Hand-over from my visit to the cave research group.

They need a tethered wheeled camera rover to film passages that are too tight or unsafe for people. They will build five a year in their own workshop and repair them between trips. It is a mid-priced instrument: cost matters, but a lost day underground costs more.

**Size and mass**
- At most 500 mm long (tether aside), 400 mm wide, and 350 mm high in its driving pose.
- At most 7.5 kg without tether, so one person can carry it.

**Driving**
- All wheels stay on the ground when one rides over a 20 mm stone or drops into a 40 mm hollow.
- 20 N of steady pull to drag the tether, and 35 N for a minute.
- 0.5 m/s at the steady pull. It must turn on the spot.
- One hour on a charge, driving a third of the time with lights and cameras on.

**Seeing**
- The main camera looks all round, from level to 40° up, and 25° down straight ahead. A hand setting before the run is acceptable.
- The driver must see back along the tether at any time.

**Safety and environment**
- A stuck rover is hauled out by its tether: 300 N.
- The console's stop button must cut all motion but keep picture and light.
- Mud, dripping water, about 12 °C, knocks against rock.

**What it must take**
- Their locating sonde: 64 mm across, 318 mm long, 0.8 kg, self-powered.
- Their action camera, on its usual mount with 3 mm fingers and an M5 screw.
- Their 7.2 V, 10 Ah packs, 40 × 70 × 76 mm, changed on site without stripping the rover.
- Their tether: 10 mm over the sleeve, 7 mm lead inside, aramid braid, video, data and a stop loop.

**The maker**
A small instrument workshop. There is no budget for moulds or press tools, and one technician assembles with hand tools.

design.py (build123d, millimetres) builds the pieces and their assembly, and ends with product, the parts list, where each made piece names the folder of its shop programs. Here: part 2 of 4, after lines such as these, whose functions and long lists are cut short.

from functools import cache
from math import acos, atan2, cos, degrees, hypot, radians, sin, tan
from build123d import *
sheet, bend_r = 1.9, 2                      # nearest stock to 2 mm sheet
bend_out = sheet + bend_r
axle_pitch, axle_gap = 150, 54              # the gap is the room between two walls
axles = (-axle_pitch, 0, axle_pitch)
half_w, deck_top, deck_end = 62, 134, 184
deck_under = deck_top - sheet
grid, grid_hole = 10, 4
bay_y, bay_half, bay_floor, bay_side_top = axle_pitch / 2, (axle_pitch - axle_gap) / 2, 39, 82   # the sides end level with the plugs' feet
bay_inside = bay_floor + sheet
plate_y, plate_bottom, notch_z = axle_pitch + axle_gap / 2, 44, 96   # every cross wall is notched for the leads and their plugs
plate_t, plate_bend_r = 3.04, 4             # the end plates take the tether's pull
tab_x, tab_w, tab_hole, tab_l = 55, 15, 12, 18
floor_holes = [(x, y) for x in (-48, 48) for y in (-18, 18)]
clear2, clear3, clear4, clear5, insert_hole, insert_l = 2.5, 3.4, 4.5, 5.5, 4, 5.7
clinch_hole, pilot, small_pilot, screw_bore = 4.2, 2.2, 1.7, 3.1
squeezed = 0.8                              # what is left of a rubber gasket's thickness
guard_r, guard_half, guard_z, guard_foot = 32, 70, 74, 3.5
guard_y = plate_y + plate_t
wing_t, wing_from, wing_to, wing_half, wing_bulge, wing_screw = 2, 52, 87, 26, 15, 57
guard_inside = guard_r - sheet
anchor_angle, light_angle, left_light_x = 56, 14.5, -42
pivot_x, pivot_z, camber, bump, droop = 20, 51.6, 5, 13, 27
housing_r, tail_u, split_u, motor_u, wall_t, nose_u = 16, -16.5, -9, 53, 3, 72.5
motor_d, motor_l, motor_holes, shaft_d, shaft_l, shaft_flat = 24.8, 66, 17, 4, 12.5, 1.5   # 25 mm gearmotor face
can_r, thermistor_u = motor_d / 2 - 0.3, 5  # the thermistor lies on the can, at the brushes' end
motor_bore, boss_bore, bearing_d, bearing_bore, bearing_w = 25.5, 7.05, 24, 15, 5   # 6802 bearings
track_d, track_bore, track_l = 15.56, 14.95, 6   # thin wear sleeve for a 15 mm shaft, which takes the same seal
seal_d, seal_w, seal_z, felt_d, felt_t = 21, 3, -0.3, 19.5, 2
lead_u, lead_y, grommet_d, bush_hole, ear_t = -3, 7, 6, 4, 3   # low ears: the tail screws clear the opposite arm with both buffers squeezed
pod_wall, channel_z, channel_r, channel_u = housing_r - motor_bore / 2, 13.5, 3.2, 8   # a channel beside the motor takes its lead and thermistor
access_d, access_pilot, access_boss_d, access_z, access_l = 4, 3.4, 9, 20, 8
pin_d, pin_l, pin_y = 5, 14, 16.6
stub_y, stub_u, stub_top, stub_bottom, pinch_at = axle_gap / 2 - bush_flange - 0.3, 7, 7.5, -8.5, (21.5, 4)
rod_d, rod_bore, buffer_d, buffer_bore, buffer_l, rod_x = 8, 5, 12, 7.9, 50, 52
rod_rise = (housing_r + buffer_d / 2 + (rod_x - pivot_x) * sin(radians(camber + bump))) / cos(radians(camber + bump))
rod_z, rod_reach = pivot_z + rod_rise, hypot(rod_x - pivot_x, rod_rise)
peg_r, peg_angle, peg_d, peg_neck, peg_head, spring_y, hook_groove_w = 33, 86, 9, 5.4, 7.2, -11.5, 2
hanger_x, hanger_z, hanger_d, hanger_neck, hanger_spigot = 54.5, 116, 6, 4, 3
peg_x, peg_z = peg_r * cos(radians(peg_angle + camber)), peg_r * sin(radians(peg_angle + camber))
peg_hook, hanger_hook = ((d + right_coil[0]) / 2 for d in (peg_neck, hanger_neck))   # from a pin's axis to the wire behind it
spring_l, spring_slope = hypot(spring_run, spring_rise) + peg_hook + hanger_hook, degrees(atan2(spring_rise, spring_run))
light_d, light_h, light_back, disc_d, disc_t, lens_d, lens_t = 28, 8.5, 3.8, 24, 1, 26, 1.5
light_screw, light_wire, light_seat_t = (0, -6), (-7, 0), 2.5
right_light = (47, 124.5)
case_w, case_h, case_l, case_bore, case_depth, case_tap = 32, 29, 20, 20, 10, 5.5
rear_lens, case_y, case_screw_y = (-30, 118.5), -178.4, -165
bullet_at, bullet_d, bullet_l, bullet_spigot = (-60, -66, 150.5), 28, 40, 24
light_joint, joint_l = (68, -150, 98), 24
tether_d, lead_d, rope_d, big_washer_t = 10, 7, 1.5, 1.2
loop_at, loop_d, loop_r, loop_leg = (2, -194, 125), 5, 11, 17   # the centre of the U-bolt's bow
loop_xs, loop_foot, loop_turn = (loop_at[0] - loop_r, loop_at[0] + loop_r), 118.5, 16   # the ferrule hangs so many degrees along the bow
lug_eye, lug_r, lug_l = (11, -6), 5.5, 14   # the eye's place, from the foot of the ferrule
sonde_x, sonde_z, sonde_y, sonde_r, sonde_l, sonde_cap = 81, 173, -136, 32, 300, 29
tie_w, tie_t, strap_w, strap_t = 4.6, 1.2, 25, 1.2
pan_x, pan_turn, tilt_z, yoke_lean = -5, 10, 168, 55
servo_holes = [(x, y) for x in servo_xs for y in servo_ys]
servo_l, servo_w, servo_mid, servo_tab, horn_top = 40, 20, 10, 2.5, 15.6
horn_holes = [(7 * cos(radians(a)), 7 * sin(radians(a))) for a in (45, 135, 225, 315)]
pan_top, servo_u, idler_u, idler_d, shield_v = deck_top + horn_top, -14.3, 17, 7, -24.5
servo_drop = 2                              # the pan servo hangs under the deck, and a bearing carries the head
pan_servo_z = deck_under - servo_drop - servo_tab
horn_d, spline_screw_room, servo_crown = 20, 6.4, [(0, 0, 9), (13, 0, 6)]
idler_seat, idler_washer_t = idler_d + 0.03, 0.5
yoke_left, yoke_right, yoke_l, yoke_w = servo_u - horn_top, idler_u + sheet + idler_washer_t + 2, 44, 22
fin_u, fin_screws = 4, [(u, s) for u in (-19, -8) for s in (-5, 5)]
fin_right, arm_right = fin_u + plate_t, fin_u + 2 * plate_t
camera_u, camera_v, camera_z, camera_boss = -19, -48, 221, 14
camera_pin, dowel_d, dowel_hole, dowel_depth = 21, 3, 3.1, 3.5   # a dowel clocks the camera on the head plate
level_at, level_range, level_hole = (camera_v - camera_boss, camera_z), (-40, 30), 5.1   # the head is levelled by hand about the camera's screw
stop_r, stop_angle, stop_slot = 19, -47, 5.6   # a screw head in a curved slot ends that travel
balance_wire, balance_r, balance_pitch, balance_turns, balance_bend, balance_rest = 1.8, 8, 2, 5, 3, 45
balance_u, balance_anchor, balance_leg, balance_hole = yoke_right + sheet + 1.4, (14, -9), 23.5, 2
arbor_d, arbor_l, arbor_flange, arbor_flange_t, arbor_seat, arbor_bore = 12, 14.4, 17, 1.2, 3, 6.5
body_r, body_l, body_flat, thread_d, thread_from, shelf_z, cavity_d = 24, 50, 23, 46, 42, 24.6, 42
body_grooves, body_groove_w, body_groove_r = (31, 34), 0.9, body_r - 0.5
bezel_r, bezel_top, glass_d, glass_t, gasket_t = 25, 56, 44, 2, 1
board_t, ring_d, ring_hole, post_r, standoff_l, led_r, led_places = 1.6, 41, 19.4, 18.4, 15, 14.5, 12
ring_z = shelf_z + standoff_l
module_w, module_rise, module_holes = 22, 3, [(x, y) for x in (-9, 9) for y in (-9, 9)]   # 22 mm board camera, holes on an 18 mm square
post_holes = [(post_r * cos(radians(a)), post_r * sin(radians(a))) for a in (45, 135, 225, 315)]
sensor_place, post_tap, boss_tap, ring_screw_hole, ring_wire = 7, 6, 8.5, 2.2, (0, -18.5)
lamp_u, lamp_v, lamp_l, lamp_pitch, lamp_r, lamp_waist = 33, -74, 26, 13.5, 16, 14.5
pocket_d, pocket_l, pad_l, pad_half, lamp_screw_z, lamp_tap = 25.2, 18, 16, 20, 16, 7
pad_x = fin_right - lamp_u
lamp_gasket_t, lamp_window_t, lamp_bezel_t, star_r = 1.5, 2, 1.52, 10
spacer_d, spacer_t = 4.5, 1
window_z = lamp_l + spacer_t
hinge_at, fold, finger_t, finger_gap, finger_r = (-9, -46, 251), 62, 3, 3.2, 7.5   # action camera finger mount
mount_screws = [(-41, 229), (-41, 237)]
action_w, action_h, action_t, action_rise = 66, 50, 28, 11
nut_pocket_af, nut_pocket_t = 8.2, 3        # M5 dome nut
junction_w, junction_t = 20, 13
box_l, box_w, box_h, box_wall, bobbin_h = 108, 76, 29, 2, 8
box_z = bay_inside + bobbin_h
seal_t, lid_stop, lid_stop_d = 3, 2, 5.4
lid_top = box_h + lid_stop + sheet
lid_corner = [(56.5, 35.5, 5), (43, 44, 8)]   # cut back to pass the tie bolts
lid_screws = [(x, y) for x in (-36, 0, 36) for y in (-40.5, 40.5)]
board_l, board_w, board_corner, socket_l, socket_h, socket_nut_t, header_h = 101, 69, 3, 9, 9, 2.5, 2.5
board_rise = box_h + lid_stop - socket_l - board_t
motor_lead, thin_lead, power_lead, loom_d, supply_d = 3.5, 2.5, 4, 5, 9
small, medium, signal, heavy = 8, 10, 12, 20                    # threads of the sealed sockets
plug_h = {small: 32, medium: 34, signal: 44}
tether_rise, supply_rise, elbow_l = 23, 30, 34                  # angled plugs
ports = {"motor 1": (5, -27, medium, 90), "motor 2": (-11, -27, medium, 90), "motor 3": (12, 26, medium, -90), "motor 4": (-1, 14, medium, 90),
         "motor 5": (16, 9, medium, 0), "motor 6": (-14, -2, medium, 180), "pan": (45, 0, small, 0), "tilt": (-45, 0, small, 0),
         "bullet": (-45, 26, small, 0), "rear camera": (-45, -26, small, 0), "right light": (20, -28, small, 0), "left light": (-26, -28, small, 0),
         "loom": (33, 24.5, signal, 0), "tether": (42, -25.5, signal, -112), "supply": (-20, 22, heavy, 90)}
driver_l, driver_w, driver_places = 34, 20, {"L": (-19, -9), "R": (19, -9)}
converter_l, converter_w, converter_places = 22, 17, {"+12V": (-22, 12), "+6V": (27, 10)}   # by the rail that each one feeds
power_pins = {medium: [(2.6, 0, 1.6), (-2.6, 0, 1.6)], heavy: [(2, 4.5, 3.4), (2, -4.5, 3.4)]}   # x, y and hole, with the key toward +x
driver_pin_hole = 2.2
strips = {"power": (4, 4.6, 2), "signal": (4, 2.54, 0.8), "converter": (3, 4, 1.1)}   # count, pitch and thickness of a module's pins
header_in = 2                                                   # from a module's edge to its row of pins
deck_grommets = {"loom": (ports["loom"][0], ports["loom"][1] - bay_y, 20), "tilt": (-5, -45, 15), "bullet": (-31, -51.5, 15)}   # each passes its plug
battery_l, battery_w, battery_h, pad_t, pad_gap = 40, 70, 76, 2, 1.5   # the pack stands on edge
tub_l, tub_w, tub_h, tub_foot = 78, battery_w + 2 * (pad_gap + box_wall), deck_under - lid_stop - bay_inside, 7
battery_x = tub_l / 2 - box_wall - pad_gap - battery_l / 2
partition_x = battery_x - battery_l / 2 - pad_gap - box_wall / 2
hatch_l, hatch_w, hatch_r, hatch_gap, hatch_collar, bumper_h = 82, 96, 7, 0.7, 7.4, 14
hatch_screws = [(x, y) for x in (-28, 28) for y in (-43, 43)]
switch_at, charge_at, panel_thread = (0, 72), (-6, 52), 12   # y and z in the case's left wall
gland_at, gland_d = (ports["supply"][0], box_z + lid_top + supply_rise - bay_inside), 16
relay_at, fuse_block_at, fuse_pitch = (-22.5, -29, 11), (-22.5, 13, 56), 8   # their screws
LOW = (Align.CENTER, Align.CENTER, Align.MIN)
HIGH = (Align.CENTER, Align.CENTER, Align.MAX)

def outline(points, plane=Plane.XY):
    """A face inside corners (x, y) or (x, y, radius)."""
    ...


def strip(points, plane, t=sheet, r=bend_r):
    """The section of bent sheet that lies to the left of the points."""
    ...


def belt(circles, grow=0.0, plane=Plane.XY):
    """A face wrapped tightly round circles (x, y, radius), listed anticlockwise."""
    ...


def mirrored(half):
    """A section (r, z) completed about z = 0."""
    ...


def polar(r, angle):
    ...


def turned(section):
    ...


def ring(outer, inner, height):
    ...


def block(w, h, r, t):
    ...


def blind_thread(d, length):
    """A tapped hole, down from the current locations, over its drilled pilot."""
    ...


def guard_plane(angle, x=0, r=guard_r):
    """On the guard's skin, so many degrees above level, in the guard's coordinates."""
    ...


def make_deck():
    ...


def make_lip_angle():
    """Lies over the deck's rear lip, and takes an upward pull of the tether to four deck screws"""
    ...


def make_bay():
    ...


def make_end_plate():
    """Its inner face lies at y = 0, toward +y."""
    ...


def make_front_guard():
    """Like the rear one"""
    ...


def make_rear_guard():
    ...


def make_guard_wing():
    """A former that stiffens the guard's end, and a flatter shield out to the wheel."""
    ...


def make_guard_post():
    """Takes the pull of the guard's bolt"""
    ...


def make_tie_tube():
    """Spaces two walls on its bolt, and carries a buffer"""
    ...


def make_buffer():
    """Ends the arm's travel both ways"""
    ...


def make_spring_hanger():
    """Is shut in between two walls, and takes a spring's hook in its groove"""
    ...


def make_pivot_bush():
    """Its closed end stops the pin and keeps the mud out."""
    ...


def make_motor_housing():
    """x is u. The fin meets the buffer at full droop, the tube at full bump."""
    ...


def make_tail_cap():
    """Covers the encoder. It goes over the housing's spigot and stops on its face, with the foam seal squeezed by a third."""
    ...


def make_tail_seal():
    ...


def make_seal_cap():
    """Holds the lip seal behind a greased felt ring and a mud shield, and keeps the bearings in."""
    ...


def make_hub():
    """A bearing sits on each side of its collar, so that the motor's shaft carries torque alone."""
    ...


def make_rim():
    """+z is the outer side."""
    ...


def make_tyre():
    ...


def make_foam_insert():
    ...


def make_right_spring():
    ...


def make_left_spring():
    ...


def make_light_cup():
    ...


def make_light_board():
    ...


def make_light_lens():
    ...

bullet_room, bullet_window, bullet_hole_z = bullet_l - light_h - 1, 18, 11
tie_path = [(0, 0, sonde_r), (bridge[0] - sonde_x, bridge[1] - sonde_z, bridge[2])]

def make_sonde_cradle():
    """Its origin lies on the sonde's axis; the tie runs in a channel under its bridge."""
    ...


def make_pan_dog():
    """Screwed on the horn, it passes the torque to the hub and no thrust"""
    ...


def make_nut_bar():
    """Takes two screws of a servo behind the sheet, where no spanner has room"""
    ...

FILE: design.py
def make_tilt_yoke():
    """The tilt axis is x; the web lies toward +z."""
    with BuildPart() as yoke:
        extrude(strip([(yoke_left, -yoke_w / 2), (yoke_left, yoke_l - sheet), (yoke_right, yoke_l - sheet), (yoke_right, -yoke_w / 2)], Plane.XZ), yoke_w / 2, both=True)
        extrude(outline([(-yoke_w / 2, yoke_l), (-yoke_w / 2, -yoke_w / 2, 10), (yoke_w / 2, -yoke_w / 2, 10), (yoke_w / 2, yoke_l)], Plane.YZ), 40, both=True, mode=Mode.INTERSECT)
        with BuildSketch(Plane.YZ):
            Circle(spline_screw_room / 2)
            with Locations(horn_holes):
                Circle(clear3 / 2)
        extrude(amount=-40, mode=Mode.SUBTRACT)
        with BuildSketch(Plane.YZ):
            Circle(idler_seat / 2)
            with Locations((balance_r, balance_leg)):
                Circle(balance_hole / 2)
        extrude(amount=40, mode=Mode.SUBTRACT)
        with BuildSketch(Plane.YZ):
            with Locations((0, 18), (0, 29)):
                Circle(3)
        extrude(amount=40, both=True, mode=Mode.SUBTRACT)
        with BuildSketch(Plane.XY.offset(yoke_l)):
            with Locations(fin_screws + [(14, -5), (14, 5)]):
                Circle(clear3 / 2)
        extrude(amount=-sheet, mode=Mode.SUBTRACT)
    return yoke.part


def leaned(v, z):
    """A place on the head, in the yoke's y and z."""
    a = radians(yoke_lean)
    return v * cos(a) + (z - tilt_z) * sin(a), (z - tilt_z) * cos(a) - v * sin(a)


# The spring's fixed leg meets its coil at a tangent; angles are counted from the yoke's y
anchor_at = leaned(balance_anchor[0], tilt_z + balance_anchor[1])
coil_from = degrees(atan2(anchor_at[1], anchor_at[0]) + acos(balance_r / hypot(*anchor_at)))
coil_angle = 360 * balance_turns - coil_from
coil_l = balance_pitch * coil_angle / 360
balance_path = [(idler_u - 1, *anchor_at), (balance_u, *anchor_at), (balance_u, *polar(balance_r, coil_from)),
                (balance_u + coil_l, balance_r, 0), (balance_u + coil_l, balance_r, balance_leg), (yoke_right - 1, balance_r, balance_leg)]


def make_balance_spring():
    """In the yoke's coordinates. One leg hooks into the pan bracket, one into the yoke; the coils are drawn as a plain ring"""
    with BuildPart() as spring:
        with BuildSketch(Plane.YZ.offset(balance_u - balance_wire / 2)):
            Circle(balance_r + balance_wire / 2)
            Circle(balance_r - balance_wire / 2, mode=Mode.SUBTRACT)
        extrude(amount=coil_l + balance_wire)
        for spots in (balance_path[:3], balance_path[:2:-1]):
            with BuildLine() as leg:
                FilletPolyline(*spots, radius=balance_bend)
            with BuildSketch(Plane(spots[0], z_dir=(1, 0, 0))) as wire:
                Circle(balance_wire / 2 - 0.01)
            sweep(wire.sketch, leg.line)
    return spring.part


arbor_outside = [(spacer_d / 2, 0), (spacer_d / 2, spacer_t), (arbor_d / 2 - 0.5, spacer_t), (arbor_d / 2, spacer_t + 0.5),
                 (arbor_d / 2, arbor_l - arbor_flange_t), (arbor_flange / 2, arbor_l - arbor_flange_t), (arbor_flange / 2, arbor_l)]


def make_spring_arbor():
    """Clamps the idler bearing's inner ring, and keeps the balance spring on"""
    return turned([(screw_bore / 2, 0), *arbor_outside, (arbor_bore / 2, arbor_l), (arbor_bore / 2, arbor_seat), (screw_bore / 2, arbor_seat)])


def from_level(r, angle):
    """A place on the head, so far from the levelling axis."""
    return level_at[0] + polar(r, angle)[0], level_at[1] + polar(r, angle)[1]


lamp_screws = [(lamp_v - pad_l / 2, camera_z + s * lamp_screw_z) for s in (-1, 1)]
junction_at = from_level(stop_r, stop_angle)


def make_head_arm():
    """Stands on the yoke's web and carries the levelling axis; in the yoke's coordinates."""
    root = yoke_l + plate_t + plate_bend_r
    with BuildPart() as arm:
        extrude(strip([(-25, yoke_l), (arm_right, yoke_l), (arm_right, root + 1)], Plane.XZ, plate_t, plate_bend_r), yoke_w / 2, both=True)
        with BuildSketch(Plane.YZ.offset(fin_right)):
            add(belt([(0, root, yoke_w / 2), (*leaned(*level_at), yoke_w / 2)]))
            with Locations((0, root + 1)):
                Rectangle(2 * yoke_w, yoke_w, align=HIGH[1:], mode=Mode.SUBTRACT)
            for spot, d in ((level_at, level_hole), (junction_at, clear3)):
                with Locations(leaned(*spot)):
                    Circle(d / 2, mode=Mode.SUBTRACT)
        extrude(amount=plate_t)
        with BuildSketch(Plane.XY.offset(yoke_l)):
            with Locations(fin_screws):
                Circle(clear3 / 2)
            with Locations((sum(u for u, _ in fin_screws) / 4, 0)):
                Circle(grid_hole / 2)
        extrude(amount=plate_t, mode=Mode.SUBTRACT)
    return arm.part


def make_head_plate():
    """Stands between camera and lamp, and turns on the arm."""
    with BuildPart() as plate:
        with BuildSketch(Plane.YZ.offset(fin_u)):
            add(outline([(-36, 195, 25), (-36, 242, 5), (-89, 242, 5), (-89, 200, 5), (-70, 195, 10)]))
            with Locations(*lamp_screws, *mount_screws):
                Circle(clear3 / 2, mode=Mode.SUBTRACT)
            for spot, d in ((level_at, level_hole), ((camera_v - camera_pin, camera_z), dowel_d)):
                with Locations(spot):
                    Circle(d / 2, mode=Mode.SUBTRACT)
            SlotArc(Edge.make_three_point_arc(*(from_level(stop_r, stop_angle + a) for a in (level_range[0], 0, level_range[1]))), stop_slot, mode=Mode.SUBTRACT)
        extrude(amount=plate_t)
    return plate.part


body_outside = [(grommet_d / 2, 0), (body_r, 0, 14), (body_r, thread_from), (thread_d / 2 - 0.8, thread_from), (thread_d / 2 - 0.8, thread_from + 2),
                (thread_d / 2, thread_from + 2), (thread_d / 2, body_l - 0.8), (thread_d / 2 - 0.8, body_l)]
body_inside = [(cavity_d / 2, body_l), (cavity_d / 2, shelf_z), (10, shelf_z), (10, 5), (grommet_d / 2, 5)]


def make_camera_body():
    """It looks along +z; the flat on +x lies on the head plate."""
    with BuildPart() as body:
        revolve(outline(body_outside + body_inside, Plane.XZ), Axis.Z)
        with BuildSketch(Plane.XZ):
            with Locations([(body_r, z) for z in body_grooves]):
                Rectangle(2 * (body_r - body_groove_r), body_groove_w)
        revolve(axis=Axis.Z, mode=Mode.SUBTRACT)
        with Locations((body_flat + 5, 0, 0)):
            Box(10, 30, thread_from, align=LOW, mode=Mode.SUBTRACT)
        with Locations(Plane((body_flat, 0, camera_boss), z_dir=(1, 0, 0))):
            blind_thread(5, boss_tap)
        with Locations(Plane((body_flat, 0, camera_pin), z_dir=(1, 0, 0))):
            Cylinder(dowel_hole / 2, dowel_depth, align=HIGH, mode=Mode.SUBTRACT)
            with Locations((0, 0, -dowel_depth)):
                Cone(0, dowel_hole / 2, 0.3 * dowel_hole, align=HIGH, mode=Mode.SUBTRACT)
        with Locations([(x, y, shelf_z) for x, y in post_holes + module_holes]):
            blind_thread(2, post_tap)
    return body.part


glass_z = body_l + squeezed * gasket_t
bezel_outside = [(bezel_r, thread_from), (bezel_r, bezel_top, 2.5), (18.5, bezel_top)]
bezel_inside = [(18, bezel_top - 0.5), (18, glass_z + glass_t), (glass_d / 2 + 0.5, glass_z + glass_t), (glass_d / 2 + 0.5, body_l + 1.5),
                (thread_d / 2 + 0.2, body_l + 1.5), (thread_d / 2 + 0.2, body_l - 0.5), (thread_d / 2, body_l - 0.5), (thread_d / 2, thread_from)]


def make_camera_bezel():
    return turned(bezel_outside + bezel_inside)


def make_camera_gasket():
    return ring(glass_d + 0.8, 39, gasket_t)


sleeve_d, sleeve_bore, sleeve_l = 19, 13.9, glass_z - ring_z + 2


def make_glare_sleeve():
    return ring(sleeve_d, sleeve_bore, sleeve_l)


def make_ring_board():
    with BuildPart() as board:
        with BuildSketch():
            Circle(ring_d / 2)
            Circle(ring_hole / 2, mode=Mode.SUBTRACT)
            with Locations(post_holes):
                Circle(ring_screw_hole / 2, mode=Mode.SUBTRACT)
        extrude(amount=board_t)
    return board.part


lamp_rim = [(lamp_waist, 0, 5), (0, lamp_pitch, lamp_r), (-lamp_waist, 0, 5), (0, -lamp_pitch, lamp_r)]
lamp_cells, lamp_bolts = [(0, lamp_pitch), (0, -lamp_pitch)], [(lamp_waist, 0), (-lamp_waist, 0)]
channel_w, recess_t, recess_rim = 6.35, 1.5, 2.5
star_holes = [(-7, 0), (7, 0)]
star_screws = [(x + u, y + v) for x, y in lamp_cells for u, v in star_holes]


def lamp_foot():
    """The lamp's outline with the pad on -x that lies on the head plate."""
    with BuildSketch() as foot:
        add(belt(lamp_rim))
        add(outline([(pad_x, -pad_half, 2), (0, -pad_half), (0, pad_half), (pad_x, pad_half, 2)]))
        fillet([v for v in vertices() if abs(abs(v.Y) - pad_half) < 0.01 and v.X > pad_x + 3], 7)
    return foot.face()


def make_lamp_body():
    """It shines along +z."""
    with BuildPart() as body:
        extrude(belt(lamp_rim), lamp_l)
        extrude(lamp_foot(), pad_l)
        extrude(belt(lamp_rim, -recess_rim), recess_t, mode=Mode.SUBTRACT)
        with BuildSketch(Plane.XY.offset(lamp_l)):
            with Locations(lamp_cells):
                Circle(pocket_d / 2)
            Rectangle(channel_w, lamp_pitch)
        extrude(amount=-pocket_l, mode=Mode.SUBTRACT)
        Hole(bush_hole / 2)
        with Locations(star_screws):
            Hole(clear2 / 2)
        with Locations([Plane((x, y, lamp_l)) for x, y in lamp_bolts] + [Plane((pad_x, s * lamp_screw_z, pad_l / 2), z_dir=(-1, 0, 0)) for s in (-1, 1)]):
            blind_thread(3, lamp_tap)
    return body.part


def lamp_cover(t, opening, hole=clear3):
    with BuildPart() as cover:
        with BuildSketch():
            add(belt(lamp_rim))
            with Locations(lamp_bolts):
                Circle(hole / 2, mode=Mode.SUBTRACT)
            if opening:
                with Locations(lamp_cells):
                    Circle(opening / 2, mode=Mode.SUBTRACT)
        extrude(amount=t)
    return cover.part


def make_lamp_gasket():
    """Closed-cell foam; two spacer rings stop the screws at two thirds of its thickness."""
    return lamp_cover(lamp_gasket_t, 27.4, spacer_d + 0.1)


def make_lamp_window():
    return lamp_cover(lamp_window_t, 0)


def make_lamp_bezel():
    return lamp_cover(lamp_bezel_t, 28)


def make_action_mount():
    """Three fingers on a post. Its origin lies on the hinge, which is x."""
    half, (u, v, z) = 1.5 * finger_t + finger_gap, hinge_at
    with BuildPart() as mount:
        with BuildSketch(Plane.YZ.offset(-half)):
            Circle(finger_r)
            add(outline([(-5, -5), (0, -15), (0, -27, 2), (10, -27, 2), (10, -12), (7, -2)]))
            Circle(2.6, mode=Mode.SUBTRACT)
        extrude(amount=fin_u - u + half)
        with Locations((half + 5, 0, 2)):
            Box(10, 30, 20, mode=Mode.SUBTRACT)
        # A hexagon pocket holds the nut while the thumbscrew is turned
        with BuildSketch(Plane.YZ.offset(half)):
            Circle(finger_r - 0.5)
            RegularPolygon(nut_pocket_af / 2, 6, major_radius=False, rotation=30, mode=Mode.SUBTRACT)
        extrude(amount=nut_pocket_t)
        with Locations((-4, 0, -18)):
            Box(10, 30, 30, align=HIGH, mode=Mode.SUBTRACT)
        for s in (-1, 1):
            extrude(outline([(-12, -8.5), (12, -8.5), (12, 12), (-12, 12)], Plane.YZ.offset(s * (finger_t + finger_gap) / 2)), finger_gap / 2, both=True, mode=Mode.SUBTRACT)
        with Locations([Plane((fin_u - u, a - v, b - z), z_dir=(1, 0, 0)) for a, b in mount_screws]):
            Cylinder(pilot / 2, 11, align=HIGH, mode=Mode.SUBTRACT)
    return mount.part


# ---------------------------------------------------------------- electronics and battery mounts
def lid_outline(z=0):
    right = [(x, -y, r) for x, y, r in lid_corner[::-1]] + lid_corner
    return outline(right + [(-x, -y, r) for x, y, r in right], Plane.XY.offset(z))


def make_electronics_box():
    with BuildPart() as box:
        with BuildSketch():
            RectangleRounded(box_l, box_w, 5)
        extrude(amount=box_h)
        extrude(lid_outline(box_h), -2.5)
        with Locations([(x, y, box_h) for x, y in lid_screws]):
            Cylinder(3.3, 12, align=HIGH)
        with BuildSketch(Plane.XY.offset(box_wall)):
            RectangleRounded(box_l - 2 * box_wall, box_w - 2 * box_wall, 3)
        extrude(amount=box_h, mode=Mode.SUBTRACT)
        # The lid stops on six collars, with its foam squeezed by a third
        with Locations([(x, y, box_h) for x, y in lid_screws]):
            Cylinder(lid_stop_d / 2, lid_stop, align=LOW)
            Cylinder(1.5, lid_stop, align=LOW, mode=Mode.SUBTRACT)
            Cylinder(pilot / 2, 10, align=HIGH, mode=Mode.SUBTRACT)
        with Locations(floor_holes):
            Cylinder(4.5, insert_l + 3.3, align=LOW)
            Cylinder(insert_hole / 2, insert_l + 1.3, align=LOW, mode=Mode.SUBTRACT)
    return box.part


def make_box_lid():
    """Carries the sealed sockets, and by them the board."""
    with BuildPart() as lid:
        with BuildSketch():
            add(lid_outline())
            with Locations(lid_screws):
                Circle(clear3 / 2, mode=Mode.SUBTRACT)
            for x, y, d, _ in ports.values():
                with Locations((x, y)):
                    Circle(d / 2 + 0.15, mode=Mode.SUBTRACT)
        extrude(amount=sheet)
    return lid.part


def make_box_seal():
    """A frame of closed-cell foam, with holes for the collars round the screws."""
    with BuildPart() as seal:
        with BuildSketch():
            add(lid_outline())
            RectangleRounded(board_l + 2, board_w + 2, board_corner, mode=Mode.SUBTRACT)
            with Locations(lid_screws):
                Circle(lid_stop_d / 2 + 0.05, mode=Mode.SUBTRACT)
        extrude(amount=seal_t)
    return seal.part


def beside_port(name, along, across=0):
    """A place near a socket: so far along its key."""
    x, y, _, turn = ports[name]
    (ax, ay), (cx, cy) = polar(along, turn), polar(across, turn + 90)
    return x + ax + cx, y + ay + cy


def strip_pins(kind):
    """Where the pins stand along a strip."""
    count, pitch, _ = strips[kind]
    return [pitch * (k - (count - 1) / 2) for k in range(count)]


def driver_pins(side, kind):
    """The row of pins at the outer (power) or inner (signal) end of a bridge."""
    x, y = driver_places[side]
    s = 1 if x > 0 else -1
    return [(x + s * (1 if kind == "power" else -1) * (driver_l / 2 - header_in), y + s * along) for along in strip_pins(kind)]


def make_controller_board():
    with BuildPart() as board:
        with BuildSketch():
            RectangleRounded(board_l, board_w, board_corner)
            for name, (_, _, size, _) in ports.items():
                for x, y, hole in power_pins.get(size, []):
                    with Locations(beside_port(name, x, y)):
                        Circle(hole / 2, mode=Mode.SUBTRACT)
            with Locations([spot for side in driver_places for spot in driver_pins(side, "power")]):
                Circle(driver_pin_hole / 2, mode=Mode.SUBTRACT)
        extrude(amount=board_t)
    return board.part


def make_battery_case():
    """A sealed tub that reaches up to the deck: the pack stands on the right; relay, fuses, switch and charging socket on the left."""
    inside_l, inside_w = tub_l - 2 * box_wall, tub_w - 2 * box_wall
    with BuildPart() as case:
        with BuildSketch():
            RectangleRounded(tub_l, tub_w, 4)
        extrude(amount=tub_h)
        with BuildSketch(Plane.XY.offset(tub_h)):
            RectangleRounded(hatch_l, hatch_w, hatch_r)
        extrude(amount=-2.5)
        with BuildSketch():
            with Locations([(0, y) for x, y in floor_holes if x > 0]):
                SlotCenterToCenter(2 * floor_holes[-1][0], 9)
            with Locations(floor_holes):
                Circle(insert_hole / 2, mode=Mode.SUBTRACT)
        extrude(amount=tub_foot)
        with BuildSketch(Plane.XY.offset(box_wall)):
            RectangleRounded(inside_l, inside_w, 2)
        extrude(amount=tub_h, mode=Mode.SUBTRACT)
        with Locations((partition_x, 0)):
            Box(box_wall, inside_w, fuse_block_at[2], align=LOW)
        # A rib on the floor carries the relay, a bridge the fuse block
        with Locations((relay_at[0], -inside_w / 4)):
            Box(7, inside_w / 2, relay_at[2], align=LOW)
        with Locations(((partition_x - inside_l / 2) / 2, fuse_block_at[1] + 1, fuse_block_at[2])):
            Box(partition_x + inside_l / 2, 9, 9, align=HIGH)
        with Locations(relay_at, fuse_block_at):
            Cylinder(pilot / 2, 9, align=HIGH, mode=Mode.SUBTRACT)
        # The hatch stops on four collars, with its foam squeezed by a third
        with Locations([(x, y, tub_h + lid_stop) for x, y in hatch_screws]):
            Cylinder(hatch_collar / 2, insert_l + 2, align=HIGH)
            Cylinder(insert_hole / 2, insert_l + 2, align=HIGH, mode=Mode.SUBTRACT)
        with BuildSketch(Plane.XZ.offset(tub_w / 2)):
            with Locations(gland_at):
                Circle(gland_d / 2 + 0.15)
        extrude(amount=-box_wall, mode=Mode.SUBTRACT)
        with BuildSketch(Plane.YZ.offset(-tub_l / 2)):
            with Locations(switch_at, charge_at):
                Circle(panel_thread / 2 + 0.15)
        extrude(amount=box_wall, mode=Mode.SUBTRACT)
    return case.part


def make_battery_hatch():
    """Four screws free it, and no wire goes to it; pack and fuses come out upward, with deck, sonde and head in place."""
    with BuildPart() as hatch:
        with BuildSketch():
            RectangleRounded(hatch_l, hatch_w, hatch_r)
            with Locations(hatch_screws):
                Circle(clear3 / 2, mode=Mode.SUBTRACT)
        extrude(amount=sheet)
    return hatch.part


def make_hatch_seal():
    with BuildPart() as seal:
        with BuildSketch():
            RectangleRounded(hatch_l, hatch_w, hatch_r)
            RectangleRounded(tub_l - 2 * box_wall, tub_w - 2 * box_wall, 2, mode=Mode.SUBTRACT)
            with Locations(hatch_screws):
                Circle(hatch_collar / 2 + 0.05, mode=Mode.SUBTRACT)
        extrude(amount=seal_t)
    return seal.part


def make_battery_pad():
    return block(battery_h - 20, battery_l - 10, 4, pad_t)


# ---------------------------------------------------------------- standard parts
def screw(d, length, head, socket, sunk=0.0, point=0.0):
    """head: the section above the shank; socket: across flats and depth."""
    tip = [(0, -length), (0.1 * d, -length), (d / 2, point - length)] if point else [(0, -length), (0.39 * d, -length), (d / 2, 0.12 * d - length)]
    top = head[-1][1]
    with BuildPart() as part:
        revolve(outline([*tip, (d / 2, -sunk), *head, (0, top)], Plane.XZ), Axis.Z)
        with BuildSketch(Plane.XY.offset(top)):
            if socket[0]:
                RegularPolygon(socket[0] / 2, 6, major_radius=False)
            else:
                Rectangle(d, 0.22 * d)
                Rectangle(0.22 * d, d)
        extrude(amount=-socket[1], mode=Mode.SUBTRACT)
    return part.part


def button_screw(d, length):
    r, h = 0.95 * d, 0.55 * d
    return screw(d, length, [(r, 0), (r, 0.15 * h), (0.8 * r, 0.65 * h), (0.42 * r, h)], ({3: 2, 4: 2.5, 5: 3}[d], 0.35 * d))


def cap_screw(d, length):
    r, key = {3: (2.75, 2.5), 4: (3.5, 3)}[d]
    return screw(d, length, [(r, 0), (r, 0.9 * d), (0.9 * r, d)], (key, 0.55 * d))


def pan_screw(d, length, point=0.0):
    r, h = {2: (2, 1.6), 2.2: (2.1, 1.83), 2.9: (2.75, 2.4)}[d]
    return screw(d, length, [(r, 0), (r, 0.5 * h), (0.62 * r, h)], (0, 0.5 * h), point=point)


def tapping_screw(length, d=2.9):
    return pan_screw(d, length, 0.8 * d)


def dowel(d, length):
    return turned([(0, 0), (0.4 * d, 0), (d / 2, 0.1 * d), (d / 2, length - 0.1 * d), (0.4 * d, length), (0, length)])


def clinch_nut(d, hole, body, h):
    return turned([(d / 2, -0.9), (hole / 2, -0.9), (hole / 2, 0), (body / 2, 0), (body / 2, h), (d / 2, h)])


def hexagon(af, h, bore=0.0, shank=None, crown=None):
    """A nut or bolt head on z = 0; crown: a section that stands on it."""
    with BuildPart() as part:
        with BuildSketch():
            RegularPolygon(af / 2, 6, major_radius=False)
        extrude(amount=h)
        revolve(outline([(0, 0), (af / 2, 0), (0.6 * af, 0.07 * af), (0.6 * af, h - 0.07 * af), (af / 2, h), (0, h)], Plane.XZ), Axis.Z, mode=Mode.INTERSECT)
        if crown:
            revolve(outline(crown, Plane.XZ), Axis.Z)
        if shank:
            Cylinder(shank[0] / 2, shank[1], align=HIGH)
        if bore:
            Cylinder(bore / 2, h + 2 if crown else h, align=LOW, mode=Mode.SUBTRACT)
    return part.part


def lock_nut(d):
    af, h, top = {3: (5.5, 2.4, 4), 4: (7, 3.2, 5), 5: (8, 4.7, 6.2)}[d]
    return hexagon(af, h, d, crown=[(0, h - 0.5), (0.47 * af, h - 0.5), (0.47 * af, h), (0.4 * af, top), (0, top)])


def grommet(cable, hole, length):
    """A flanged rubber bush, a little tight on its cable."""
    bore = cable / 2 - 0.1
    return turned([(bore, -length), (hole / 2, -length), (hole / 2, 0), (hole / 2 + 1, 0), (hole / 2 + 1, 1, 0.6), (bore, 1)])


def edge_grommet(hole):
    return turned(mirrored([(hole / 2 - 2, 2.5), (hole / 2 + 1.5, 2.5, 1), (hole / 2 + 1.5, sheet / 2), (hole / 2, sheet / 2)]))


def dome_nut():
    return hexagon(8, 4, 5, crown=[(0, 4), (3.8, 4), (3.8, 10, 3.6), (0, 10)])


# ---------------------------------------------------------------- bought units
def make_gearmotor():
    """Gearbox, motor and encoder behind the face at z = 0."""
    r = motor_d / 2
    with BuildPart() as motor:
        revolve(outline([(0, -motor_l), (r, -motor_l, 1), (r, -54), (can_r, -54), (can_r, -23), (r, -23), (r, 0), (3.5, 0), (3.5, 2.5),
                         (shaft_d / 2 + 0.03, 2.5), (shaft_d / 2 + 0.03, -8), (0, -8)], Plane.XZ), Axis.Z)
        with Locations((0, motor_holes / 2), (0, -motor_holes / 2)):
            Cylinder(1.5, 6, align=HIGH, mode=Mode.SUBTRACT)
    return motor.part


def make_thermistor():
    """Lies on the motor's can, whose axis is x."""
    with BuildPart() as bead:
        Box(5, 3, can_r + 1.5, align=LOW)
        Cylinder(can_r, 6, rotation=(0, 90, 0), mode=Mode.SUBTRACT)
    return bead.part


def make_motor_shaft():
    with BuildPart() as shaft:
        with Locations((0, 0, -7.9)):
            Cylinder(shaft_d / 2, shaft_l + 7.9, align=LOW)
        with Locations((shaft_flat + 1, 0, 3.5)):
            Box(2, shaft_d, shaft_l, align=LOW, mode=Mode.SUBTRACT)
    return shaft.part


def make_servo():
    """The output stands at the origin; the lugs bear on z = 0."""
    with BuildPart() as servo:
        with BuildSketch(Plane.XY.offset(-27.5)):
            with Locations((servo_mid, 0)):
                RectangleRounded(servo_l, servo_w, 1.5)
        extrude(amount=36)
        with BuildSketch():
            with Locations((servo_mid, 0)):
                RectangleRounded(54, servo_w - 1, 2)
            with Locations(servo_holes):
                Circle(clear3 / 2, mode=Mode.SUBTRACT)
        extrude(amount=servo_tab)
        extrude(belt(servo_crown), 10)
        with Locations((0, 0, 3)):
            Cylinder(3.03, 8, align=LOW, mode=Mode.SUBTRACT)
    return servo.part


spline = [polar(2.95 if k % 2 else 2.7, 7.2 * k) for k in range(50)]   # 25-tooth servo spline


def make_servo_output():
    with BuildPart() as output:
        with Locations((0, 0, 3.1)):
            Cylinder(3, 7.3, align=LOW)
        extrude(outline(spline, Plane.XY.offset(10.4)), 3.9)
        with Locations((0, 0, 14.3)):
            Cylinder(1.5, 6, align=HIGH, mode=Mode.SUBTRACT)
    return output.part


def make_servo_horn():
    with BuildPart() as horn:
        revolve(outline([(1.6, 10.8), (4.5, 10.8), (4.5, 12.1), (horn_d / 2, 12.1), (horn_d / 2, horn_top), (1.6, horn_top)], Plane.XZ), Axis.Z)
        extrude(outline(spline, Plane.XY.offset(10.4)), 3.9, mode=Mode.SUBTRACT)
        with Locations(horn_holes):
            Hole(1.5, 20)
    return horn.part


def lens_barrel(top, r):
    return [(r, top), (4.5, top), (3, top - 1.2), (0, top - 0.6)]


def make_camera_module():
    """A square sensor board with its M12 lens, and its parts and socket behind."""
    with BuildPart() as module:
        with BuildSketch():
            Rectangle(module_w, module_w)
            with Locations(module_holes):
                Circle(ring_screw_hole / 2, mode=Mode.SUBTRACT)
        extrude(amount=board_t)
        Box(13, 13, 6, align=LOW)
        revolve(outline([(0, 5), (7, 5), *lens_barrel(22, 7)], Plane.XZ), Axis.Z)
        Box(module_w - 2, 12, 1.5, align=HIGH)
        Box(12, 6, 4, align=HIGH)
    return module.part


def make_led():
    with BuildPart() as led:
        revolve(outline([(0, 0), (2.9, 0), (2.9, 1), (2.5, 1), (2.5, 8.6, 2.4), (0, 8.6)], Plane.XZ), Axis.Z)
    return led.part


def make_power_led():
    with BuildPart() as star:
        with BuildSketch():
            RegularPolygon(star_r, 6, major_radius=False)
            with Locations(star_holes):
                Circle(1, mode=Mode.SUBTRACT)
        extrude(amount=board_t)
        revolve(outline([(0, 1), (2.6, 1), (2.6, 5, 2.4), (0, 5)], Plane.XZ), Axis.Z)
    return star.part


def make_reflector():
    """Its foot is coned to clear the solder pads and wires of the LED."""
    r, top = 12.5, window_z - lamp_l + pocket_l - board_t - 0.3
    return turned([(5.5, 0), (r, 6.5), (r, top), (r - 0.7, top), (9.5, 5.5, 22), (4, 0)])


action_lens = (11, action_rise + 32)


def make_action_case():
    """The hinge is x, up is +y, and the lens looks along +z."""
    with BuildPart() as case:
        with Locations((0, action_rise + action_h / 2, 0)):
            Box(action_w, action_h, action_t)
        fillet(case.edges().filter_by(Axis.Z), 5)
        fillet(case.edges().group_by(Axis.Z)[0] + case.edges().group_by(Axis.Z)[-1], 2)
        with BuildSketch(Plane.XY.offset(-action_t / 2)):
            with Locations((0, action_rise + action_h / 2)):
                RectangleRounded(60, 43, 3)
        extrude(amount=action_t - 3, mode=Mode.SUBTRACT)
        for s in (-1, 1):
            with BuildSketch(Plane.YZ.offset(s * (finger_t + finger_gap) / 2)):
                add(outline([(action_rise + 1, -7), (action_rise + 1, 7), (-7, 7, 6.9), (-7, -7, 6.9)]))
                Circle(2.6, mode=Mode.SUBTRACT)
            extrude(amount=finger_gap / 2, both=True)
        with Locations(Plane((-18, action_rise + action_h, 2), z_dir=(0, 1, 0)), Plane((-18, action_rise + 14, action_t / 2))):
            Cylinder(6, 4)
            Cylinder(4, 4.5, align=LOW)
    return case.part


def make_action_door():
    """A ribbed panel in a frame; z = 0 lies on the back of the case."""
    with BuildPart() as door:
        with BuildSketch():
            RectangleRounded(60, 43, 3)
        extrude(amount=3)
        with BuildSketch():
            RectangleRounded(action_w - 4, action_h - 4, 3)
        extrude(amount=-2)
        chamfer(door.edges().group_by(Axis.Z)[0], 0.8)
        with BuildSketch(Plane.XY.offset(-2)):
            with GridLocations(3, 1, 18, 1):
                Rectangle(1.6, action_h - 13)
        extrude(amount=0.8, mode=Mode.SUBTRACT)
    return door.part


def make_action_port():
    with BuildPart() as port:
        with BuildSketch():
            RectangleRounded(28, 28, 3)
        extrude(amount=4)
        with BuildSketch(Plane.XY.offset(4)):
            RectangleRounded(31, 31, 3)
        extrude(amount=5)
        chamfer(port.edges().group_by(Axis.Z)[-1], 1)
        with BuildSketch(Plane.XY.offset(9)):
            RectangleRounded(25, 25, 2)
        extrude(amount=-0.6, mode=Mode.SUBTRACT)
        with Locations((0, 0, 9)):
            Cone(6, 11, 2.5, align=HIGH, mode=Mode.SUBTRACT)
    return port.part


def make_action_latch():
    with BuildPart() as latch:
        with BuildSketch():
            RectangleRounded(32, 22, 2)
        extrude(amount=4)
        chamfer(latch.edges().group_by(Axis.Z)[-1], 1)
        with Locations((0, 0, 4)):
            with GridLocations(1, 4, 1, 3):
                Box(22, 1.5, 1.2, mode=Mode.SUBTRACT)
    return latch.part


def make_action_plug():
    with BuildPart() as plug:
        with BuildSketch():
            RectangleRounded(12, 8, 2.5)
        extrude(amount=20)
        Cone(3.6, 2.4, 28, align=LOW)
        with Locations([(0, 0, z) for z in (22, 24, 26)]):
            Cylinder(3.3, 1)
    return plug.part

def make_thumbscrew():
    with BuildPart() as thumb:
        revolve(outline([(0, -20), (2.5, -20), (2.5, 0), (4.5, 0), (4.5, 14), (7, 16), (7, 26, 1.5), (0, 26)], Plane.XZ), Axis.Z)
        with Locations((0, 0, 14)):
            with PolarLocations(9, 4):
                Cylinder(4, 13, align=LOW, mode=Mode.SUBTRACT)
    return thumb.part


def make_sonde_cap():
    return turned([(0, 14), (5, 14), (5, 0), (14, 0), (14.5, 1), (sonde_r, 9, 20), (sonde_r, sonde_cap - 0.6), (sonde_r - 0.6, sonde_cap), (28, sonde_cap), (28, sonde_cap + 10), (0, sonde_cap + 10)])


def make_sonde_stud():
    return hexagon(16, 7, shank=(10, 12), crown=[(0, 6), (5, 6), (5, 17), (4, 18), (1.5, 18), (0, 16)])


def make_cable_tie():
    with BuildPart() as tie:
        extrude(belt(tie_path, tie_t, Plane.XZ), tie_w / 2, both=True)
        with Locations(Plane.XZ):
            with PolarLocations(sonde_r + 3, 1, -20):
                Box(5, 6, 7.5)
                with Locations((2, -1.5)):
                    Box(4, tie_t, tie_w)
        extrude(belt(tie_path, 0, Plane.XZ), tie_w, both=True, mode=Mode.SUBTRACT)
    return tie.part


def make_strap():
    with BuildPart() as strap:
        for grow, mode in ((strap_t, Mode.ADD), (0, Mode.SUBTRACT)):
            x, low, high = half_w + grow, bay_floor - grow, deck_top + grow
            top = (grow,) if grow else ()
            extrude(outline([(-x, low, bend_out + grow), (x, low, bend_out + grow), (x, high, *top), (-x, high, *top)], Plane.XZ), strap_w / 2, both=True, mode=mode)
    return strap.part


def make_buckle():
    with BuildPart() as buckle:
        extrude(outline([(-14, 0), (14, 0), (14, 9, 3), (2, 9, 6), (-14, 4, 2)], Plane.XZ), 15, both=True)
        with Locations((0, 0, 5)):
            Box(22, 24, 6, align=LOW, mode=Mode.SUBTRACT)
        extrude(outline([(-10, 4), (10, 4), (10, 8.5, 2), (2, 8.5, 5), (-10, 5.5)], Plane.XZ), 11.5, both=True)
    return buckle.part


def make_gland():
    with BuildPart() as gland:
        add(hexagon(19, 3.5, shank=(gland_d, 8), crown=[(0, 3), (7.6, 3), (7.6, 5.5), (10, 5.5), (10, 25, 5), (0, 25)]))
        Hole(supply_d / 2, 30)
    return gland.part


def make_socket(d):
    """Goes through the lid from below and seals on its flange; z = 0 is the lid's top, and its foot is soldered to the board."""
    r, foot = d / 2, -sheet - socket_l
    with BuildPart() as socket:
        revolve(outline([(0, foot), (r, foot), (r, -sheet - 2.5), (r + 1.5, -sheet - 2.5), (r + 1.5, -sheet), (r, -sheet), (r, socket_h - 0.4), (r - 0.4, socket_h),
                         (r - 1, socket_h), (r - 1, 3), (0, 3)], Plane.XZ), Axis.Z)
        with Locations((r - 1, 0, 3)):
            Box(1.6, 1, socket_h - 4, align=LOW)
    return socket.part


def make_socket_nut(d):
    """A ring nut, slotted for a tubular key."""
    with BuildPart() as nut:
        with BuildSketch():
            Circle(d / 2 + 1.8)
            Circle(d / 2, mode=Mode.SUBTRACT)
            with PolarLocations(d / 2 + 1.8, 4, 45):
                Rectangle(1.4, 1.5, mode=Mode.SUBTRACT)
        extrude(amount=socket_nut_t)
    return nut.part


def make_plug(d, rise=None):
    """A keyed plug as it sits on its socket; its coupling ring has spanner flats. With a rise it is angled, and its lead leaves along +x."""
    r, neck = d / 2, min(d / 2 + 0.3, 9)
    body = [(neck, rise + neck, neck - 1), (0, rise + neck)] if rise else [(neck, plug_h[d] - 9), (0.3 * d, plug_h[d]), (0, plug_h[d])]
    with BuildPart() as plug:
        revolve(outline([(0, 3.5), (r - 1.1, 3.5), (r - 1.1, socket_h), (r, socket_h), (r, 3.5), (r + 1.2, 3.5), (r + 1.2, 13), (neck, 14), *body], Plane.XZ), Axis.Z)
        with BuildSketch(Plane.XY.offset(socket_h + 0.5)):
            Circle(d)
            RegularPolygon(r + 0.5, 6, major_radius=False, mode=Mode.SUBTRACT)
        extrude(amount=4.5, mode=Mode.SUBTRACT)
        with Locations((r - 1.5, 0, 3)):
            Box(1, 1.2, socket_h - 3, align=LOW, mode=Mode.SUBTRACT)
        if rise:
            revolve(outline([(0, rise), (0, rise + neck - 0.5), (elbow_l - 12, rise + neck - 0.5), (elbow_l, rise + neck - 2), (elbow_l, rise)], Plane.XZ), Axis((0, 0, rise), (1, 0, 0)))
    return plug.part


def make_pin_strip(kind):
    """It stands on z = 0, along x; its pins reach through the module, and are soldered on the module's outer side."""
    count, pitch, d = strips[kind]
    with BuildPart() as pins:
        Box(count * pitch, header_h, header_h, align=LOW)
        with Locations([(x, 0) for x in strip_pins(kind)]):
            Cylinder(d / 2, header_h + board_t + 1.5, align=LOW)
    return pins.part


driver_rows = {"power": Pos(driver_l / 2 - header_in, 0) * Rot(0, 0, 90), "signal": Pos(header_in - driver_l / 2, 0) * Rot(0, 0, 90)}
converter_rows = {"converter": Pos(0, converter_w / 2 - header_in)}


def make_module(length, width, height, rows):
    """A board with its parts and heat sink, and the holes for its rows of pins, which stand on z = 0."""
    with BuildPart() as module:
        with Locations((0, 0, header_h)):
            Box(length, width, board_t, align=LOW)
            Box(length - 10, width - 9, height, align=LOW)
        for kind, row in rows.items():
            with Locations([row * Pos(x, 0) for x in strip_pins(kind)]):
                Cylinder(strips[kind][2] / 2 + 0.05, height, align=LOW, mode=Mode.SUBTRACT)
    return module.part


def make_tow_loop():
    """A U-bolt; its bow lies about the origin, and its legs point along +z."""
    with BuildPart() as loop:
        with BuildLine(Plane.XZ) as path:
            Line((-loop_r, loop_leg), (-loop_r, 0))
            ThreePointArc((-loop_r, 0), (0, -loop_r), (loop_r, 0))
            Line((loop_r, 0), (loop_r, loop_leg))
        with BuildSketch(Plane((-loop_r, 0, loop_leg))) as rod:
            Circle(loop_d / 2)
        sweep(rod.sketch, path.line)
    return loop.part


def make_loom_splitter():
    """A potting box, in which the loom branches to camera, lamp and action camera."""
    with BuildPart() as splitter:
        add(block(junction_w, junction_w, 3, junction_t))
        chamfer(splitter.edges().group_by(Axis.Z)[-1], 1)
        Cylinder(1.5, 6, align=LOW, mode=Mode.SUBTRACT)
    return splitter.part


def make_rope_eye():
    """A flat eye, swaged on the wire rope, which leaves along +y."""
    with BuildPart() as eye:
        with BuildSketch():
            add(belt([(0, 0, 5), (0, 7, 1.6)]))
            Circle(2.65, mode=Mode.SUBTRACT)
        extrude(amount=rope_d)
    return eye.part


def make_lugged(length, width, height, lug):
    """A block with a lug, whose hole stands at the origin."""
    with BuildPart() as unit:
        with BuildSketch():
            with Locations((0, lug + width / 2)):
                RectangleRounded(length, width, 2)
        extrude(amount=height)
        with BuildSketch():
            RectangleRounded(10, 2 * lug + 2, 2)
            Circle(clear3 / 2, mode=Mode.SUBTRACT)
        extrude(amount=2)
    return unit.part


blade_t, blade_w, blade_l, blade_pitch = 0.8, 2.8, 7.5, 8


def make_fuse():
    """A mini blade fuse; its blades point down from z = 0."""
    with BuildPart() as fuse:
        add(block(3.8, 11, 1, 9))
        with GridLocations(1, blade_pitch, 1, 2):
            Box(blade_t, blade_w, blade_l, align=HIGH)
    return fuse.part


fuse_spots = [(fuse_pitch * k, 13, 18) for k in (1, 0, -1)]


def make_fuse_block():
    with BuildPart() as holder:
        add(make_lugged(26, 16, fuse_spots[0][2], 5))
        with Locations(fuse_spots):
            with GridLocations(1, blade_pitch, 1, 2):
                Box(blade_t - 0.05, blade_w, blade_l, align=HIGH, mode=Mode.SUBTRACT)
    return holder.part


def make_panel_part(depth):
    """A switch in its boot or a socket under its cap; z = 0 is the wall's outside."""
    r = panel_thread / 2
    return turned([(0, -box_wall - depth), (8, -box_wall - depth), (8, -box_wall), (r, -box_wall), (r, 5), (r - 1, 5), (r - 1, 8, 2.5), (0, 8)])


def make_bobbin():
    return turned([(0, -6), (1.5, -6), (1.5, 0), (4, 0), (4, bobbin_h), (1.5, bobbin_h), (1.5, bobbin_h + 6), (0, bobbin_h + 6)])


if __name__ == "__main__":
    DOWN, REAR, FRONT, RIGHT, LEFT = Rot(180, 0, 0), Rot(90, 0, 0), Rot(-90, 0, 0), Rot(0, 90, 0), Rot(0, -90, 0)   # turn +z that way
    both = (1, -1)
    bays = [Pos(0, -bay_y), Pos(0, bay_y)]
    ends = [Rot(0, 0, 0), Rot(0, 0, 180)]
    guards = [e * Pos(0, -guard_y, guard_z) for e in ends]
    sides = [Pos(s * pivot_x, y, pivot_z) * Rot(0, 0, 90 - 90 * s) for y in axles for s in both]
    arms = [p * Rot(0, -camber, 0) for p in sides]
    along = lambda u: [a * Pos(u, 0, 0) * RIGHT for a in arms]
    beads = [a * Rot(-degrees(atan2(lead_y, channel_z)), 0, 0) * Pos(thermistor_u, 0, 0) for a in arms]
    rods = [p * Pos(rod_x - pivot_x, 0, rod_rise) for p in sides]
    hangers = [p * Pos(hanger_x - pivot_x, 0, hanger_z - pivot_z) for p in sides]
    coils = [p * Pos(peg_x, spring_y, peg_z) * Rot(0, 90 - spring_slope, 0) * Pos(0, 0, -peg_hook) for p in sides]
    bush_places = [p * Pos(0, s * axle_gap / 2, 0) * way for p in sides for s, way in ((-1, REAR), (1, FRONT))]
    wall_t_at = lambda place: plate_t if abs(place.position.Y) > axle_pitch else sheet
    # The tie bolts of the rear and middle axles have their heads to the rear, those of the front axle to the front
    bolt_walls = lambda end: [Pos(s * rod_x, y, rod_z) * (FRONT if (y > 0) == (end > 0) else REAR) * Pos(0, 0, axle_gap / 2) for y in axles for s in both]
    bolt_heads, bolt_nuts = ([p * Pos(0, 0, wall_t_at(p)) for p in bolt_walls(end)] for end in both)
    tab_ys = [y + s * (axle_gap / 2 - tab_hole) for y in axles for s in (-1, 1)]
    tabs = [Pos(s * tab_x, y) for y in tab_ys for s in both]
    on_guard = lambda *where, **more: guards[0] * guard_plane(*where, **more).location
    lights = [Pos(right_light[0], -deck_end, right_light[1]) * REAR, on_guard(light_angle, left_light_x) * Pos(0, -light_screw[1], light_seat_t)]
    bullet = Pos(bullet_at) * FRONT
    discs = [*lights, bullet * Pos(0, 0, bullet_l - light_h)]
    rear_camera = Pos(rear_lens[0], case_y, rear_lens[1]) * REAR
    sonde = Pos(sonde_x, sonde_y, sonde_z)
    box = Pos(0, -bay_y, box_z)
    port = {name: box * Pos(x, y, lid_top) * Rot(0, 0, turn) for name, (x, y, _, turn) in ports.items()}
    ports_of = lambda d: [port[name] for name in ports if ports[name][2] == d]
    under_board = lambda spot: box * Pos(*spot, board_rise) * DOWN
    bridges = [under_board(spot) * Rot(0, 0, 180 * (spot[0] < 0)) for spot in driver_places.values()]
    tub = Pos(0, bay_y, bay_inside)
    hatch = Pos(0, bay_y, deck_top)
    pack = tub * Pos(battery_x, 0, box_wall + battery_h / 2)
    pack_plug = pack * Pos(0, -6, battery_h / 2)
    gland = tub * Pos(gland_at[0], -tub_w / 2, gland_at[1]) * REAR
    relay, fuse_block = tub * Pos(relay_at), tub * Pos(fuse_block_at)
    fuses = [fuse_block * Pos(spot) for spot in fuse_spots]
    panel = lambda spot: tub * Pos(-tub_l / 2, *spot) * LEFT
    loop_seats = [Pos(x, -deck_end - plate_t, loop_at[2]) * REAR for x in loop_xs]
    ferrule = Pos(loop_at) * Rot(0, 0, loop_turn) * Pos(0, -loop_r - lug_eye[0], -lug_eye[1])
    guard_washers = [on_guard(0), guards[1] * guard_plane(0).location, on_guard(anchor_angle)]
    rear_seat, front_seat, anchor_seat = (p * Pos(0, 0, big_washer_t) for p in guard_washers)
    eyes = [rear_seat, anchor_seat * Rot(0, 0, 180), anchor_seat * Pos(0, 0, rope_d) * Rot(0, 0, -75), loop_seats[1] * Rot(0, 0, 215)]
    pan = Pos(pan_x, 0) * Rot(0, 0, pan_turn)
    servos = [Pos(pan_x, 0, pan_servo_z), pan * Plane((servo_u, 0, tilt_z), (0, 1, 0), (-1, 0, 0)).location]
    horns = [servos[0] * Rot(0, 0, pan_turn + 45), servos[1] * Rot(0, 0, -yoke_lean)]
    yoke = pan * Pos(0, 0, tilt_z) * Rot(yoke_lean, 0, 0)
    idler = pan * Pos(idler_u + sheet + idler_washer_t, 0, tilt_z) * RIGHT
    splitter = yoke * Pos(arm_right, *leaned(*junction_at)) * RIGHT
    camera = pan * Pos(camera_u, camera_v, camera_z) * REAR
    lamp = pan * Pos(lamp_u, lamp_v, camera_z) * REAR
    cover_z = window_z + lamp_window_t
    hinge = pan * Pos(hinge_at)
    action = hinge * Rot(90 - fold, 0, 0)
    lead_holes = [rear_camera * Pos(0, 0, -case_l) * DOWN, bullet * Pos(bullet_d / 2, 0, bullet_hole_z) * RIGHT, lamp * Pos(0, 0, recess_t) * DOWN]
    deck_holes = {name: Pos(x, y, deck_top - sheet / 2) for name, (x, y, _) in deck_grommets.items()}
    ring_places = [camera * Pos(*polar(led_r, 360 / led_places * k), ring_z + board_t) for k in range(led_places)]

    bay, end_plate, wing, post, tube, buffer, bush = make_bay(), make_end_plate(), make_guard_wing(), make_guard_post(), make_tie_tube(), make_buffer(), make_pivot_bush()
    housing, tail_cap, seal_cap, hub, rim, tyre, foam = make_motor_housing(), make_tail_cap(), make_seal_cap(), make_hub(), make_rim(), make_tyre(), make_foam_insert()
    hanger, right_spring, left_spring = make_spring_hanger(), make_right_spring(), make_left_spring()
    motor, shaft, servo, output, horn = make_gearmotor(), make_motor_shaft(), make_servo(), make_servo_output(), make_servo_horn()
    cup, disc, lens, cradle, tie, reflector = make_light_cup(), make_light_board(), make_light_lens(), make_sonde_cradle(), make_cable_tie(), make_reflector()
    led, pad, star, bobbin, nut_bar, eye = make_led(), make_battery_pad(), make_power_led(), make_bobbin(), make_nut_bar(), make_rope_eye()
    driver, converter = make_module(driver_l, driver_w, 12, driver_rows), make_module(converter_l, converter_w, 6, converter_rows)
    pin_strip, tail_seal, thermistor, dog = {kind: make_pin_strip(kind) for kind in strips}, make_tail_seal(), make_thermistor(), make_pan_dog()
    outer_ring, inner_ring = ring(bearing_d, 18.1, bearing_w), ring(17.9, bearing_bore, bearing_w)
    seal = turned([(seal_d / 2, 0), (seal_d / 2, seal_w), (8.3, seal_w), (track_d / 2, 1), (track_d / 2, 0.5), (8.7, 2), (9.5, 2), (9.5, 0)])
    wear_sleeve, felt = ring(track_d, track_bore, track_l), ring(felt_d, track_d, felt_t)
    clinch, access_screw = clinch_nut(3, clinch_hole, 6.3, 1.5), button_screw(access_d, access_l)
    insert = turned([(1.5, 0), (2, 0), (2, -insert_l), (1.5, -insert_l)])
    pin = dowel(pin_d, pin_l)
    motor_screw, set_screw = screw(3, 8, [(3.36, 0)], (2, 1.3), sunk=1.86), screw(3, 6, [(1.5, 0)], (1.5, 2), sunk=0.3)
    m3x5, m3x6, m3x8, m3x10, m3x12, m4x12 = button_screw(3, 5), button_screw(3, 6), button_screw(3, 8), button_screw(3, 10), button_screw(3, 12), button_screw(4, 12)
    cap6, cap10, tie_bolt, m2x4, m2x8 = cap_screw(3, 6), cap_screw(3, 10), cap_screw(4, 65), pan_screw(2, 4), pan_screw(2, 8)
    tap9, tap13, tap16, small_tap = tapping_screw(9.5), tapping_screw(13), tapping_screw(16), tapping_screw(9.5, 2.2)
    nut3, nut4, nut5, cap_nut, guard_bolt = lock_nut(3), lock_nut(4), lock_nut(5), dome_nut(), hexagon(8, 3.5, shank=(5, 45))
    loop_nut, thin_nut, servo_spacer = hexagon(8, 4.7, loop_d), hexagon(8, 2.5, loop_d), ring(6, 3.2, servo_drop)
    spacer, module_spacer, washer4, big_washer = ring(spacer_d, 3.1, spacer_t), ring(4, ring_screw_hole, module_rise), ring(9, 4.3, 0.8), ring(15, 5.3, big_washer_t)
    standoff = hexagon(3, standoff_l, shank=(2, 5)) - Pos(0, 0, standoff_l) * Cylinder(1, 4, align=HIGH)
    lead_bush, motor_grommet, wire_seal = grommet(thin_lead, bush_hole, 3), grommet(motor_lead, grommet_d, 3.5), ring(bush_hole + 0.4, thin_lead - 0.2, light_back + 0.7)
    socket, socket_nut = ({d: make(d) for d in (small, medium, signal, heavy)} for make in (make_socket, make_socket_nut))
    small_plug, motor_plug, lead_grommet = make_plug(small), make_plug(medium), edge_grommet(deck_grommets["tilt"][2])
    light_plug = turned([(0, 0), (4, 0, 2), (4, 8), (2.5, 8), (2.5, 13), (0, 13)])
    light_socket = turned([(0, 13), (2.5, 13), (2.5, 8), (4.5, 8), (4.5, 17), (3.5, 18), (2.5, joint_l), (0, joint_l)])
    panel_nut, fuse = hexagon(15, 3, panel_thread), make_fuse()

    assembly = Compound(children=[
        *[p * bay for p in bays],  # Bay
        Location() * make_deck(),  # Deck-1
        Location() * make_lip_angle(),  # Lip angle-1
        *[e * Pos(0, -plate_y) * end_plate for e in ends],  # End plate
        *[p * Pos(0, 0, deck_under - wall_t_at(p)) * DOWN * clinch for p in tabs],  # Clinch nut
        *[p * Pos(0, 0, deck_top) * m3x8 for p in tabs[4:]],  # Deck screw
        *[p * Pos(0, 0, deck_top + plate_t) * m3x12 for p in tabs[:4]],  # Angle screw
        *[p * FRONT * Pos(0, 0, -axle_gap / 2) * tube for p in rods],  # Tie tube
        *[p * FRONT * Pos(0, 0, -buffer_l / 2) * buffer for p in rods],  # Buffer
        *[p * tie_bolt for p in bolt_heads],  # Tie bolt
        *[p * nut4 for p in bolt_nuts],  # Tie nut
        *[p * FRONT * hanger for p in hangers],  # Spring hanger
        *[p * bush for p in bush_places],  # Pivot bush
        guards[0] * make_rear_guard(),  # Rear guard-1
        guards[1] * make_front_guard(),  # Front guard-1
        *[g * Rot(0, 90 - 90 * s, 0) * wing for g in guards for s in both],  # Guard wing
        *[g * Pos(s * wing_screw, plate_t) * FRONT * tap13 for g in guards for s in both],  # Wing screw
        *[g * REAR * post for g in guards],  # Guard post
        *[p * eye for p in eyes],  # Rope eye
        *[p * big_washer for p in guard_washers],  # Guard washer
        *[p * guard_bolt for p in (rear_seat * Pos(0, 0, rope_d), front_seat)],  # Guard bolt
        *[g * Pos(0, plate_t) * FRONT * nut5 for g in guards],  # Guard nut
        on_guard(anchor_angle, r=guard_inside - 0.38) * DOWN * button_screw(5, 12),  # Anchor screw-1
        anchor_seat * Pos(0, 0, 2 * rope_d) * cap_nut,  # Anchor nut-1
        *[a * housing for a in arms],  # Motor housing
        *[a * way * Pos(0, 0, pin_y) * pin for a in arms for way in (REAR, FRONT)],  # Pivot pin
        *[a * Pos(stub_u, s * pinch_at[0], pinch_at[1]) * RIGHT * tap16 for a in arms for s in both],  # Pinch screw
        *[p * motor for p in along(motor_u)],  # Gearmotor
        *[p * Rot(0, 0, 180) * shaft for p in along(motor_u)],  # Motor shaft
        *[p * thermistor for p in beads],  # Thermistor
